**Kick-off: hand seam roller for wallpaper**

Decorators need a better tool for pressing down wallpaper joints, above all the last strip beside an inside corner. We will make a hand-held seam roller for trade use, 4,000 a year.

What it must do:
- Roll at least 35 mm of width in one pass, in both directions.
- Press the paper to within 1 mm of an inside corner, in left-hand and right-hand corners alike.
- Slip into a 30 mm gap between the wall and a pipe or radiator.
- Drag along the wall with no more than 1 N at a 50 N press, because wet paper slides on its paste.
- Leave no marks on the paper, and not rattle: 0.3 mm of end play at most.

Handling:
- At least 80 mm of grip that holds in a wet hand. The tool is usually held at about 45 degrees to the wall.
- The middle of the roller within 3 mm of the handle's line, so that pressing does not twist the wrist.
- No more than 250 g, and no longer than 200 mm, to suit a tool pouch.

Loads and surroundings:
- Working force 20 to 50 N, anywhere along the roller.
- A hard shove of 150 N at the roller's middle must leave no lasting bend.
- Wet paste all day, wiping with a sponge, and a rinse under the tap in the evening.
- The user must be able to take the roller off for cleaning or repair with ordinary hand tools.

We are a small hand-tool maker. Between our own shop and nearby suppliers we can have metal cut, bent, stamped, cast, welded, machined, ground and finished, and plastic, rubber and wood parts made. Standard hardware comes from the usual catalogues.

## Design

## The corner decides the layout

A roller held at both ends is the stiff answer, but the outer arm stands between roller and corner. Even a 2 mm arm with 0.5 mm of clearance leaves a 2.5 mm strip unpressed, and the brief allows 1 mm. So the roller is carried from one end only, and everything that holds it at the free end must sit inside it.

An L-shaped bracket does this. Its foot crosses the front of a straight handle, and its arm carries a fixed axle. The tool is symmetrical about the plane of the L, so turning it over serves the opposite corner.

The roller's axis crosses the line of the handle's axis, 21 mm ahead of the handle's front face. The grip is 22 mm across and the roller 24 mm, so the tool can lie flat on the wall with 1 mm to spare under the grip.

## Where the roller sits across the handle

Centring the roller on the handle would remove the twist of an even press, but it brings the knuckles closer to the corner wall. I set the roller's middle 2.5 mm toward the free end, inside the brief's 3 mm limit. An even press then puts 50 N x 2.5 mm = 0.13 N m of twist in the hand. A bracket foot 3 mm shorter would leave 14.5 mm between grip and corner wall, but it would put the roller's middle 5.5 mm out, 2.5 mm over the limit, and the finger room does not excuse that. The price is that only 11.5 mm is left beside the grip, so the knuckles must be tried in a corner at that distance. A finger is usually thicker than that, so I expect to have to lengthen the drum at both ends or slim the grip.

## Letting it roll without pushing the paper

A plain bush on a 7 mm axle, at a friction of 0.15, drags with 0.15 x 50 N x 3.5/12 = 2.2 N. That is over the limit, so the roller gets ball bearings. Their load friction, at a coefficient of 0.0015, is only about 0.02 N at the rim, and grease drag comes on top.

One bearing cannot stop a cantilevered roller from tipping, so there are two, 22 mm apart between centres. I choose size 627 (7 x 22 x 7 mm), stainless and shielded. The 608 has the same outside diameter but an 8 mm bore. An M6 nut would barely touch its inner ring, and an M8 nut would overlap its shield. With the 7 mm bore an M6 nut bears directly on the ring.

## The drum round the bearings

The drum is stainless 304, 40 mm long and 24 mm across, which leaves about 1 mm of wall round the bearings. A 27 mm drum would add 38 g and gain nothing in reach. Hard steel keeps the pressure on a narrow line, where rubber would spread it.

The outer rings turn relative to the load, so they are pressed into 21.98 mm seats, each against one shoulder of a 15 mm land. An 8.5 mm deep mouth at the free end hides the 7 mm lock nut and the axle's tip, which stops 0.5 mm inside the rim. Both rims are rounded to 0.3 mm. The drum is turned and bored from thick tube.

## One clamped stack on the axle

The lock nut clamps the inner rings and a spacer against a collar on the axle. If the spacer differs from the drum's land, the clamp loads the balls. Both are 15 mm long and matched within 0.03 mm, and the bearings have C3 clearance to absorb the rest. The spacer is aluminium, because its 19.5 mm body would weigh about 27 g in steel and weighs 9 g this way.

The axle is turned from stainless 303, with a journal ground to 6.99 mm so that the inner rings slide on with little play. At 150 N on the drum's middle, the journal at the collar sees 150 x 17.5 / 33.5 mm3 = 78 MPa in bending, and up to 44 more from the lock nut's pull, against a yield of about 205. With 50 N at the free rim the bending is 56 MPa.

An M6 cap nut pulls the collar onto the arm. At 3 N m it clamps with about 2,500 N, or 48 MPa on the 52 mm2 of contact. Bending from the 150 N shove takes off 33 MPa at the edge, so the joint stays closed.

## A bracket that is square without adjustment

Bent strip is the obvious way to make an L. But a bend that is 1 degree out tilts the roller by 0.7 mm over its length. I have the L laser-cut from 9.53 mm stainless 304 plate instead, with both legs 5 mm thick, so the cut path sets the angle. The shove twists the arm with 150 N x 24 mm = 3.6 N m, about 62 MPa of shear, roughly half of what yields it.

The foot lies in a cross slot in the handle, held by one M4 countersunk screw. Rolled plate varies up to 9.94 mm, so the slot is 10 mm wide. Milling the foot to a closer fit would use up the thin land beside the 8.96 mm screw head.

The screw's clamp, not the slot, stops the foot turning. At 2 N m it gives about 1,800 N, because a countersunk head takes more of the torque than a flat one. With a friction of 0.15 at a mean radius of 3.4 mm, that holds 0.9 N m. The 150 N shove asks for 0.38 N m, and 50 N at the free rim for 1.1, which also needs the friction under the screw's head.

## A light handle for wet hands

A solid steel handle of this shape would weigh about 370 g, more than the whole tool may. A moulded one needs a tool that 4,000 a year hardly justifies. Aluminium 6061-T6, turned from bar, weighs about 126 g. A diamond knurl 90.5 mm long gives the grip. It stands proud of the plain parts beside it, so that the knurling wheels run out freely.

## Order of assembly

1. Lay the foot in the slot and tighten the screw. The drum would block the key later.
2. Put the axle's short end through the arm, hold its flats with a 10 mm spanner, and tighten the cap nut.
3. Press the free-end bearing into the drum by its outer ring, drop in the spacer, and press in the second bearing.
4. Slide the drum onto the axle and tighten the lock nut to 2 N m with a socket through the mouth.

Threadlocker holds the screw and the cap nut; a nylon insert holds the lock nut.

## Check against the brief

- Rolled width, 35 mm: met, 39.4 mm between the rim radii, in both directions.
- Corner, 1 mm: met by the roller, 0.3 mm, on either hand. Whether the knuckles clear the corner wall is to be tested.
- Gap, 30 mm: met, 24 mm at the drum.
- Drag, 1 N: to be tested, since grease drag is not calculated.
- No marks: to be tested on soft paper.
- End play, 0.3 mm: to be tested; I expect about 0.1 mm.
- Grip, 80 mm: met, 90.5 mm. Its hold in a wet hand is to be tested.
- Roller's middle within 3 mm of the handle's line: met, 2.5 mm.
- Mass, 250 g: met, about 235 g.
- Length, 200 mm: met, 178 mm.
- 50 N anywhere and 150 N at the middle: to be tested. The axle, its collar joint and the arm hold by the sums above, but the foot is weakest at its countersunk hole, and its hold in the slot depends on the screw's clamp.
- Paste and rinsing: to be tested. Shields keep out paste but are not watertight, and the handle and spacer are bare aluminium against stainless steel, so both need anodising before release.
- Removal with hand tools: to be tested. The lock nut must come undone before the cap nut, which is tighter and threadlocked.
- 4,000 a year: not shown yet. It takes no dies or moulds, but the machine time per tool has to be worked out.

Two weak spots remain. The drum's wall is only 0.95 mm round the mouth, and thinner still at the chamfered rim, so a fall on that rim may dent it; a drop test must settle whether the drum has to be thicker. If the bracket screw works loose, the foot can turn 1.5 degrees each way in the slot, or about 3 degrees with the thinnest plate. As 50 N at the free rim already exceeds the foot's own friction, the foot needs a dowel pin into the handle unless repeated loading there shows no slip.

design.py (build123d, millimetres) builds the pieces and their assembly, and ends with product, the parts list, where each made piece names the folder of its shop programs. Its other words: bodies: what moves as one, the first standing still; joins: how the copies of a body hold; joints: a tree, each at 0 in the pose drawn; rolls: how it runs on the floor; order: each copy with the way it comes from, and how far; show: about six seconds of the product at work; stands: false if it is held, hung or bolted down; along: threaded on before the wire is fixed; yearly: how many are made in a year; spec: the ratings, loads, sizes and flows of such a product.

FILE: design.py
"""Seam roller: a steel drum on two ball bearings, carried at one end by a bracket on a knurled handle."""

from math import radians, tan

from build123d import *


# Handle; stations run from the head's face toward the tail
HANDLE_L = 145
PLAIN_D = 20.5  # head, collar and tail
HEAD_L = 9.5
HEAD_CHAMFER = 1.5
NECK_D = 14.5
NECK_FROM, NECK_TO = 12.5, 18
COLLAR_FROM = 35
GRIP_D, GRIP_FROM, GRIP_TO = 22, 43.5, 134  # over the points of a DIN 82 RGE 1.0 diamond knurl
KNURL_TEETH, KNURL_ROWS, KNURL_DEPTH = 60, 90, 0.5
BLANK_D = GRIP_D - 0.6  # as turned; the knurl's wheels raise the points from it
GRIP_STEP = (BLANK_D - PLAIN_D) / 2
TAIL_CHAMFER = 0.8
GROOVE_DEPTH, GROOVE_PITCH = 0.3, 2.7
COLLAR_GROOVE_R, COLLAR_GROOVES = 0.5, [37.5 + i * GROOVE_PITCH for i in range(2)]
TAIL_GROOVE_R, TAIL_GROOVES = 1, [137 + i * GROOVE_PITCH for i in range(3)]
TAP_DEPTH, TAP_DRILL_D, TAP_DRILL_DEPTH = 13, 3.3, 16  # below the slot's floor

# Bracket; its foot fills the slot, and its arm carries the axle
BRACKET_W = 9.53  # 3/8 inch plate, whose grainy rolled skin stays on both flat sides
SLOT_W = 10  # takes the thickest plate as rolled, 9.94; the screw's cone centres the foot
LEG_T = 5
FOOT_END = 9  # past the handle's axis
ARM_Y = 19  # handle axis to the arm's inner face
AXLE_X = 21  # head's face to the axle
ARM_L = AXLE_X + 5.5
ARM_BACK = ARM_Y + LEG_T
CORNER_R = 0.5
AXLE_HOLE_D, AXLE_HOLE_CHAMFER = 6.2, 0.3
SCREW_HOLE_D = 4.5

# ISO 10642 M4 screw
SCREW_D, SCREW_HEAD_D, SCREW_KEY, SCREW_KEY_DEPTH = 4, 8.96, 2.5, 1.8
SCREW_L = 16

# ISO 7040 M6 lock nut
THREAD_D, THREAD_PITCH = 6, 1
NUT_AF, NUT_HEX_H, NUT_H, NUT_CROWN_D, NUT_CROWN_R = 10, 5.2, 7, 9.4, 0.9
NUT_MOUTH_D, NUT_MOUTH_DEPTH = 7, 0.5

# DIN 1587 M6 cap nut
CAP_HEX_H, CAP_H, CAP_DOME_D, CAP_DOME_R, CAP_THREAD_L = 4.8, 12, 9.5, 4.5, 7.2

# 627 ball bearing; its bore is small enough for the face of an M6 nut
BEARING_BORE, BEARING_D, BEARING_W = 7, 22, 7
INNER_RING_D, SHIELD_D, SHIELD_RIM_D, SHIELD_DEPTH, SHIELD_GAP, RING_EDGE = 11.8, 19.4, 18, 0.3, 0.05, 0.3

# Drum; stations run from the bracket end toward the free rim
DRUM_D = 24
DRUM_L, RIM_R = 40, 0.3
DRUM_GAP = 1.5  # to the arm
MOUTH_D, MOUTH_DEPTH, LEAD_IN = 22.1, 8.5, 0.2
SEAT_D = BEARING_D - 0.02  # N7 seat for the 627 bearings
LAND_D = 20  # each outer ring is pressed home on one shoulder of this land
BEARING_SUNK = 2.5  # at the bracket end
LAND_FROM = BEARING_SUNK + BEARING_W
LAND_TO = DRUM_L - MOUTH_DEPTH - BEARING_W
BEARINGS = [BEARING_SUNK, LAND_TO]

# Axle; stations run from the arm's inner face toward the free rim
JOURNAL_D = BEARING_BORE - 0.01  # ground g6 journal for the 627 bearings
SHOULDER_D = 11.5  # the collar touches the arm and the inner ring only
SHOULDER_AF = NUT_AF  # two flats, by which a spanner holds the axle
SHOULDER_L = DRUM_GAP + BEARING_SUNK
NUT_SEAT = DRUM_GAP + DRUM_L - MOUTH_DEPTH
THREAD_FROM = NUT_SEAT - 0.3  # inside the bearing, so that the whole nut is on thread
JOURNAL_TO = THREAD_FROM - 1.5 * THREAD_PITCH  # the thread runs out, with no groove to weaken it
AXLE_TIP = DRUM_GAP + DRUM_L - 0.5  # stays inside the rim
STUD_L = LEG_T + CAP_THREAD_L - 0.6  # stops short of the cap nut's floor
STUD_PLAIN = 3  # unthreaded next to the collar
THREAD_CHAMFER, JOURNAL_CHAMFER, EDGE = 0.7, 0.25, 0.3
CENTRE_D, CENTRE_ANGLE = 1.5, 60
CENTRE_DEPTH = CENTRE_D / 2 / tan(radians(CENTRE_ANGLE / 2))

# Spacer between the inner rings
SPACER_L = LAND_TO - LAND_FROM  # matched to the land within 0.03, which the bearings' end play takes up
SPACER_D = LAND_D - 0.5  # the land centres it while the drum is off the axle
SPACER_BORE = BEARING_BORE + 0.2
NOSE_D, NOSE_L = 11, 1  # each end touches an inner ring only

HANDLE_OUTLINE = [  # radius, station
    (PLAIN_D / 2 - HEAD_CHAMFER, 0),
    (PLAIN_D / 2, HEAD_CHAMFER),
    (PLAIN_D / 2, HEAD_L),
    (NECK_D / 2, NECK_FROM),
    (NECK_D / 2, NECK_TO),
    (PLAIN_D / 2, COLLAR_FROM),
    (PLAIN_D / 2, GRIP_FROM - GRIP_STEP),
    (BLANK_D / 2, GRIP_FROM),
    (BLANK_D / 2, GRIP_TO),
    (PLAIN_D / 2, GRIP_TO + GRIP_STEP),
    (PLAIN_D / 2, HANDLE_L - TAIL_CHAMFER),
    (PLAIN_D / 2 - TAIL_CHAMFER, HANDLE_L),
]
BRACKET_OUTLINE = [(LEG_T, -FOOT_END), (0, -FOOT_END), (0, ARM_Y), (-ARM_L, ARM_Y), (-ARM_L, ARM_BACK), (LEG_T, ARM_BACK)]
ON_BASE = (Align.CENTER, Align.CENTER, Align.MIN)


def rims(part, diameter):
    """The circular edges of one diameter."""
    return part.edges().filter_by(GeomType.CIRCLE).filter_by(lambda e: abs(2 * e.radius - diameter) < 1e-3)


def knurl():
    """The grip's pyramids: four flanks, patterned round it and along it in staggered rows, and closed at both ends."""
    rise, turn = (GRIP_TO - GRIP_FROM) / KNURL_ROWS, 180 / KNURL_TEETH

    def facet(*corners):
        points = [Vector(GRIP_D / 2 - KNURL_DEPTH * ((i + row) % 2), 0, GRIP_FROM + row * rise).rotate(Axis.Z, i * turn) for i, row in corners]
        return Face(Wire.make_polygon(points))

    flanks = [facet((i, row), (i + side, row), (i, 1 - row)) for i, row in [(0, 0), (1, 1)] for side in (-1, 1)]
    places = [Location((0, 0, row * rise), (2 * tooth + row) * turn) for row in range(KNURL_ROWS) for tooth in range(KNURL_TEETH)]
    ends = [facet(*[(i, row) for i in range(2 * KNURL_TEETH)]) for row in (0, KNURL_ROWS)]
    return Solid(Shell([place * flank for place in places for flank in flanks] + ends))


def make_handle():
    with BuildPart() as handle:
        with BuildSketch(Plane.XZ):
            Polygon((0, 0), *HANDLE_OUTLINE, (0, HANDLE_L), align=None)
            for radius, stations in [(COLLAR_GROOVE_R, COLLAR_GROOVES), (TAIL_GROOVE_R, TAIL_GROOVES)]:
                with Locations([(PLAIN_D / 2 - GROOVE_DEPTH + radius, z) for z in stations]):
                    Circle(radius, mode=Mode.SUBTRACT)
            with Locations((0, GRIP_FROM)):
                Rectangle(GRIP_D, GRIP_TO - GRIP_FROM, align=Align.MIN, mode=Mode.SUBTRACT)
        revolve(axis=Axis.Z)
        Box(SLOT_W, GRIP_D, LEG_T, align=ON_BASE, mode=Mode.SUBTRACT)
        with Locations((0, 0, LEG_T)):
            Cylinder(SCREW_D / 2, TAP_DEPTH, align=ON_BASE, mode=Mode.SUBTRACT)
            Cylinder(TAP_DRILL_D / 2, TAP_DRILL_DEPTH, align=ON_BASE, mode=Mode.SUBTRACT)
        add(knurl(), clean=False)
    return handle.part


def make_bracket():
    with BuildPart() as bracket:
        with BuildSketch() as outline:
            Polygon(*BRACKET_OUTLINE, align=None)
            fillet(outline.vertices(), CORNER_R)
        extrude(amount=BRACKET_W / 2, both=True)
        with Locations(Plane.ZY):
            CounterSinkHole(SCREW_HOLE_D / 2, SCREW_HEAD_D / 2, LEG_T, counter_sink_angle=90)
        with Locations(Plane((-AXLE_X, ARM_Y, 0), z_dir=(0, -1, 0))):
            CounterSinkHole(AXLE_HOLE_D / 2, AXLE_HOLE_D / 2 + AXLE_HOLE_CHAMFER, LEG_T, counter_sink_angle=90)
    return bracket.part


def make_drum():
    mouth = DRUM_L - MOUTH_DEPTH
    with BuildPart() as drum:
        with BuildSketch(Plane.XZ) as wall:
            Polygon(
                (DRUM_D / 2, 0), (DRUM_D / 2, DRUM_L),
                (MOUTH_D / 2 + LEAD_IN, DRUM_L), (MOUTH_D / 2, DRUM_L - LEAD_IN), (MOUTH_D / 2, mouth + LEAD_IN),
                (SEAT_D / 2, mouth), (SEAT_D / 2, LAND_TO), (LAND_D / 2, LAND_TO),
                (LAND_D / 2, LAND_FROM), (SEAT_D / 2, LAND_FROM), (SEAT_D / 2, BEARING_SUNK),
                (MOUTH_D / 2, BEARING_SUNK - LEAD_IN), (MOUTH_D / 2, LEAD_IN), (MOUTH_D / 2 + LEAD_IN, 0),
                align=None,
            )
            fillet(wall.vertices().group_by(Axis.X)[-1], RIM_R)
        revolve(axis=Axis.Z)
    return drum.part


def make_axle():
    with BuildPart() as axle:
        for diameter, start, end in [
            (THREAD_D, -STUD_L, 0),
            (SHOULDER_D, 0, SHOULDER_L),
            (JOURNAL_D, SHOULDER_L, JOURNAL_TO),
            (THREAD_D, JOURNAL_TO, AXLE_TIP),
        ]:
            with Locations((0, 0, start)):
                Cylinder(diameter / 2, end - start, align=ON_BASE)
        ends = rims(axle, THREAD_D).sort_by(Axis.Z)
        chamfer([ends[0], ends[-1]], THREAD_CHAMFER)
        chamfer(rims(axle, JOURNAL_D).sort_by(Axis.Z)[-1], JOURNAL_CHAMFER)
        chamfer(rims(axle, SHOULDER_D), EDGE)
        with GridLocations(0, SHOULDER_AF + SHOULDER_D, 1, 2):
            Box(SHOULDER_D, SHOULDER_D, SHOULDER_L, align=ON_BASE, mode=Mode.SUBTRACT)
        with Locations((0, 0, AXLE_TIP - CENTRE_DEPTH)):
            Cone(0, CENTRE_D / 2, CENTRE_DEPTH, align=ON_BASE, mode=Mode.SUBTRACT)
    return axle.part


def make_spacer():
    with BuildPart() as spacer:
        Cylinder(NOSE_D / 2, SPACER_L, align=ON_BASE)
        with Locations((0, 0, NOSE_L)):
            Cylinder(SPACER_D / 2, SPACER_L - 2 * NOSE_L, align=ON_BASE)
        Hole(SPACER_BORE / 2)
        chamfer(rims(spacer, SPACER_D) + rims(spacer, SPACER_BORE), EDGE)
    return spacer.part


def make_inner_ring():
    with BuildPart() as ring:
        Cylinder(INNER_RING_D / 2, BEARING_W, align=ON_BASE)
        Hole(BEARING_BORE / 2)
        chamfer(rims(ring, BEARING_BORE), RING_EDGE)
    return ring.part


def make_outer_ring():
    # Balls, cage and both shields are drawn as one with this ring
    with BuildPart() as ring:
        Cylinder(BEARING_D / 2, BEARING_W, align=ON_BASE)
        chamfer(ring.edges().filter_by(GeomType.CIRCLE), RING_EDGE)
        Hole(INNER_RING_D / 2 + SHIELD_GAP)
        with Locations((0, 0, 0), (0, 0, BEARING_W)):
            Cylinder(SHIELD_D / 2, SHIELD_DEPTH, mode=Mode.SUBTRACT)
            Cylinder(SHIELD_RIM_D / 2, 2 * SHIELD_DEPTH, mode=Mode.SUBTRACT)
    return ring.part


def nut_blank(hex_h, crown_d, height, crown_r):
    """A chamfered hexagon under a round crown."""
    with BuildPart() as blank:
        with BuildSketch():
            RegularPolygon(NUT_AF / 2, 6, major_radius=False)
        extrude(amount=hex_h)
        with BuildSketch(Plane.XZ):
            Polygon((0, 0), (NUT_AF / 2, 0), (NUT_AF / 2 + hex_h / 2 * tan(radians(60)), hex_h / 2), (NUT_AF / 2, hex_h), (0, hex_h), align=None)
        revolve(axis=Axis.Z, mode=Mode.INTERSECT)
        with BuildSketch(Plane.XZ) as crown:
            Rectangle(crown_d / 2, height, align=Align.MIN)
            fillet(crown.vertices().sort_by(lambda v: v.X + v.Y)[-1], crown_r)
        revolve(axis=Axis.Z)
    return blank.part


def make_lock_nut():
    with BuildPart() as nut:
        add(nut_blank(NUT_HEX_H, NUT_CROWN_D, NUT_H, NUT_CROWN_R))
        with Locations((0, 0, NUT_H)):
            CounterBoreHole(THREAD_D / 2, NUT_MOUTH_D / 2, NUT_MOUTH_DEPTH)
    return nut.part


def make_cap_nut():
    with BuildPart() as nut:
        add(nut_blank(CAP_HEX_H, CAP_DOME_D, CAP_H, CAP_DOME_R))
        Cylinder(THREAD_D / 2, CAP_THREAD_L, align=ON_BASE, mode=Mode.SUBTRACT)
    return nut.part


def make_screw():
    head_h = (SCREW_HEAD_D - SCREW_D) / 2
    with BuildPart() as screw:
        with BuildSketch(Plane.XZ):
            Polygon((0, 0), (0, -SCREW_L), (SCREW_D / 2, -SCREW_L), (SCREW_D / 2, -head_h), (SCREW_HEAD_D / 2, 0), align=None)
        revolve(axis=Axis.Z)
        with BuildSketch():
            RegularPolygon(SCREW_KEY / 2, 6, major_radius=False)
        extrude(amount=-SCREW_KEY_DEPTH, mode=Mode.SUBTRACT)
    return screw.part


AXIS_Z = DRUM_D / 2
DRUM_MIDDLE = [-AXLE_X, ARM_Y - DRUM_GAP - DRUM_L / 2, AXIS_Z]
FREE_END, BRACKET_END, FRONT = [0, -1, 0], [0, 1, 0], [-1, 0, 0]
STROKE = 120
# Shielded on both sides; stainless against paste, and with C3 clearance for the pressed outer ring
BEARING = {"bought": "BEARING 627", "order_as": "S627-2Z C3", "material": "stainless steel 420", "finish": "stainless steel"}

product = {
    "name": "Seam roller",
    "yearly": 4000,
    "pieces": {
        "Handle": {"folder": "handle", "material": "aluminium 6061-T6", "finish": "aluminium"},
        "Bracket": {"folder": "bracket", "material": "stainless steel 304", "finish": "stainless steel"},
        "Drum": {"folder": "drum", "material": "stainless steel 304", "finish": "stainless steel"},
        "Axle": {"folder": "axle", "material": "stainless steel 303", "finish": "stainless steel"},
        "Spacer": {"folder": "spacer", "material": "aluminium 6061-T6", "finish": "aluminium"},
        "Bearing inner ring": BEARING,
        "Bearing outer ring": BEARING,
        "Lock nut": {"bought": "ISO7040 M6", "finish": "stainless steel"},
        "Cap nut": {"bought": "DIN1587 M6", "finish": "stainless steel"},
        "Bracket screw": {"bought": f"ISO10642 M4x{SCREW_L}", "finish": "stainless steel"},
    },
    "bodies": {"frame": ["Handle-1"], "drum": ["Drum-1", "Bearing outer ring-1", "Bearing outer ring-2"]},
    "joins": [
        ["Bearing outer ring-1", "Drum-1", "press"],
        ["Bearing outer ring-2", "Drum-1", "press"],
        # Removable threadlocker on threads that carry the load themselves
        ["Bracket screw-1", "Handle-1", "glue"],
        ["Cap nut-1", "Axle-1", "glue"],
    ],
    "joints": [{"name": "drum", "type": "hinge", "on": "frame", "moves": "drum", "at": DRUM_MIDDLE, "axis": BRACKET_END}],
    "rolls": {"along": [1, 0, 0], "wheels": [["drum", "Drum-1"]]},
    "order": [
        {"put": ["Handle-1"]},
        {"put": ["Bracket-1"], "from": FRONT, "travel": 10},
        # Tightened to 2 N m, which clamps the foot on the slot's floor
        {"put": ["Bracket screw-1"], "from": FRONT, "travel": 20},
        {"put": ["Axle-1"], "from": FREE_END, "travel": 15},
        # Tightened to 3 N m, against a spanner on the axle's flats
        {"put": ["Cap nut-1"], "from": BRACKET_END, "travel": 10},
        # Each bearing is pressed by its outer ring alone, down to its shoulder
        {"group": "roller", "steps": [
            {"put": ["Drum-1"]},
            {"put": ["Bearing outer ring-2", "Bearing inner ring-2"], "from": FREE_END, "travel": 20},
            {"put": ["Spacer-1"], "from": BRACKET_END, "travel": 30},
            {"put": ["Bearing outer ring-1", "Bearing inner ring-1"], "from": BRACKET_END, "travel": 12},
        ]},
        {"put": ["@roller"], "from": FREE_END, "travel": 45},
        # Tightened to 2 N m, so that it comes undone before the cap nut
        {"put": ["Lock nut-1"], "from": FREE_END, "travel": 12},
    ],
    "show": [
        {"move": {"roll": -STROKE}, "seconds": 1.5},
        {"move": {"roll": 0}, "seconds": 1.5},
        {"move": {"roll": -STROKE}, "seconds": 1.5},
        {"move": {"roll": 0}, "seconds": 1.5},
    ],
    "stands": False,
    # A hand's full force, three times the working one, with the handle level and at 45 degrees
    "spec": {"grams": 250, "loads": [{"on": "Drum-1", "newtons": 150, "way": way, "at": DRUM_MIDDLE} for way in ([0, 0, 1], [1, 0, 1])]},
}

if __name__ == "__main__":
    head = Location((0, 0, AXIS_Z))
    arm = Location((-AXLE_X, ARM_Y, AXIS_Z), (90, 0, 0))
    drum = arm * Location((0, 0, DRUM_GAP))
    inner_ring, outer_ring = make_inner_ring(), make_outer_ring()
    assembly = Compound(children=[
        head * Rotation(0, 90, 0) * make_handle(),  # Handle-1
        head * make_bracket(),  # Bracket-1
        head * Rotation(0, -90, 0) * make_screw(),  # Bracket screw-1
        arm * make_axle(),  # Axle-1
        drum * make_drum(),  # Drum-1
        drum * Location((0, 0, LAND_FROM)) * make_spacer(),  # Spacer-1
        *[drum * Location((0, 0, z)) * inner_ring for z in BEARINGS],  # Bearing inner ring
        *[drum * Location((0, 0, z)) * outer_ring for z in BEARINGS],  # Bearing outer ring
        arm * Location((0, 0, -LEG_T), (180, 0, 0)) * make_cap_nut(),  # Cap nut-1
        arm * Location((0, 0, NUT_SEAT)) * make_lock_nut(),  # Lock nut-1
    ])
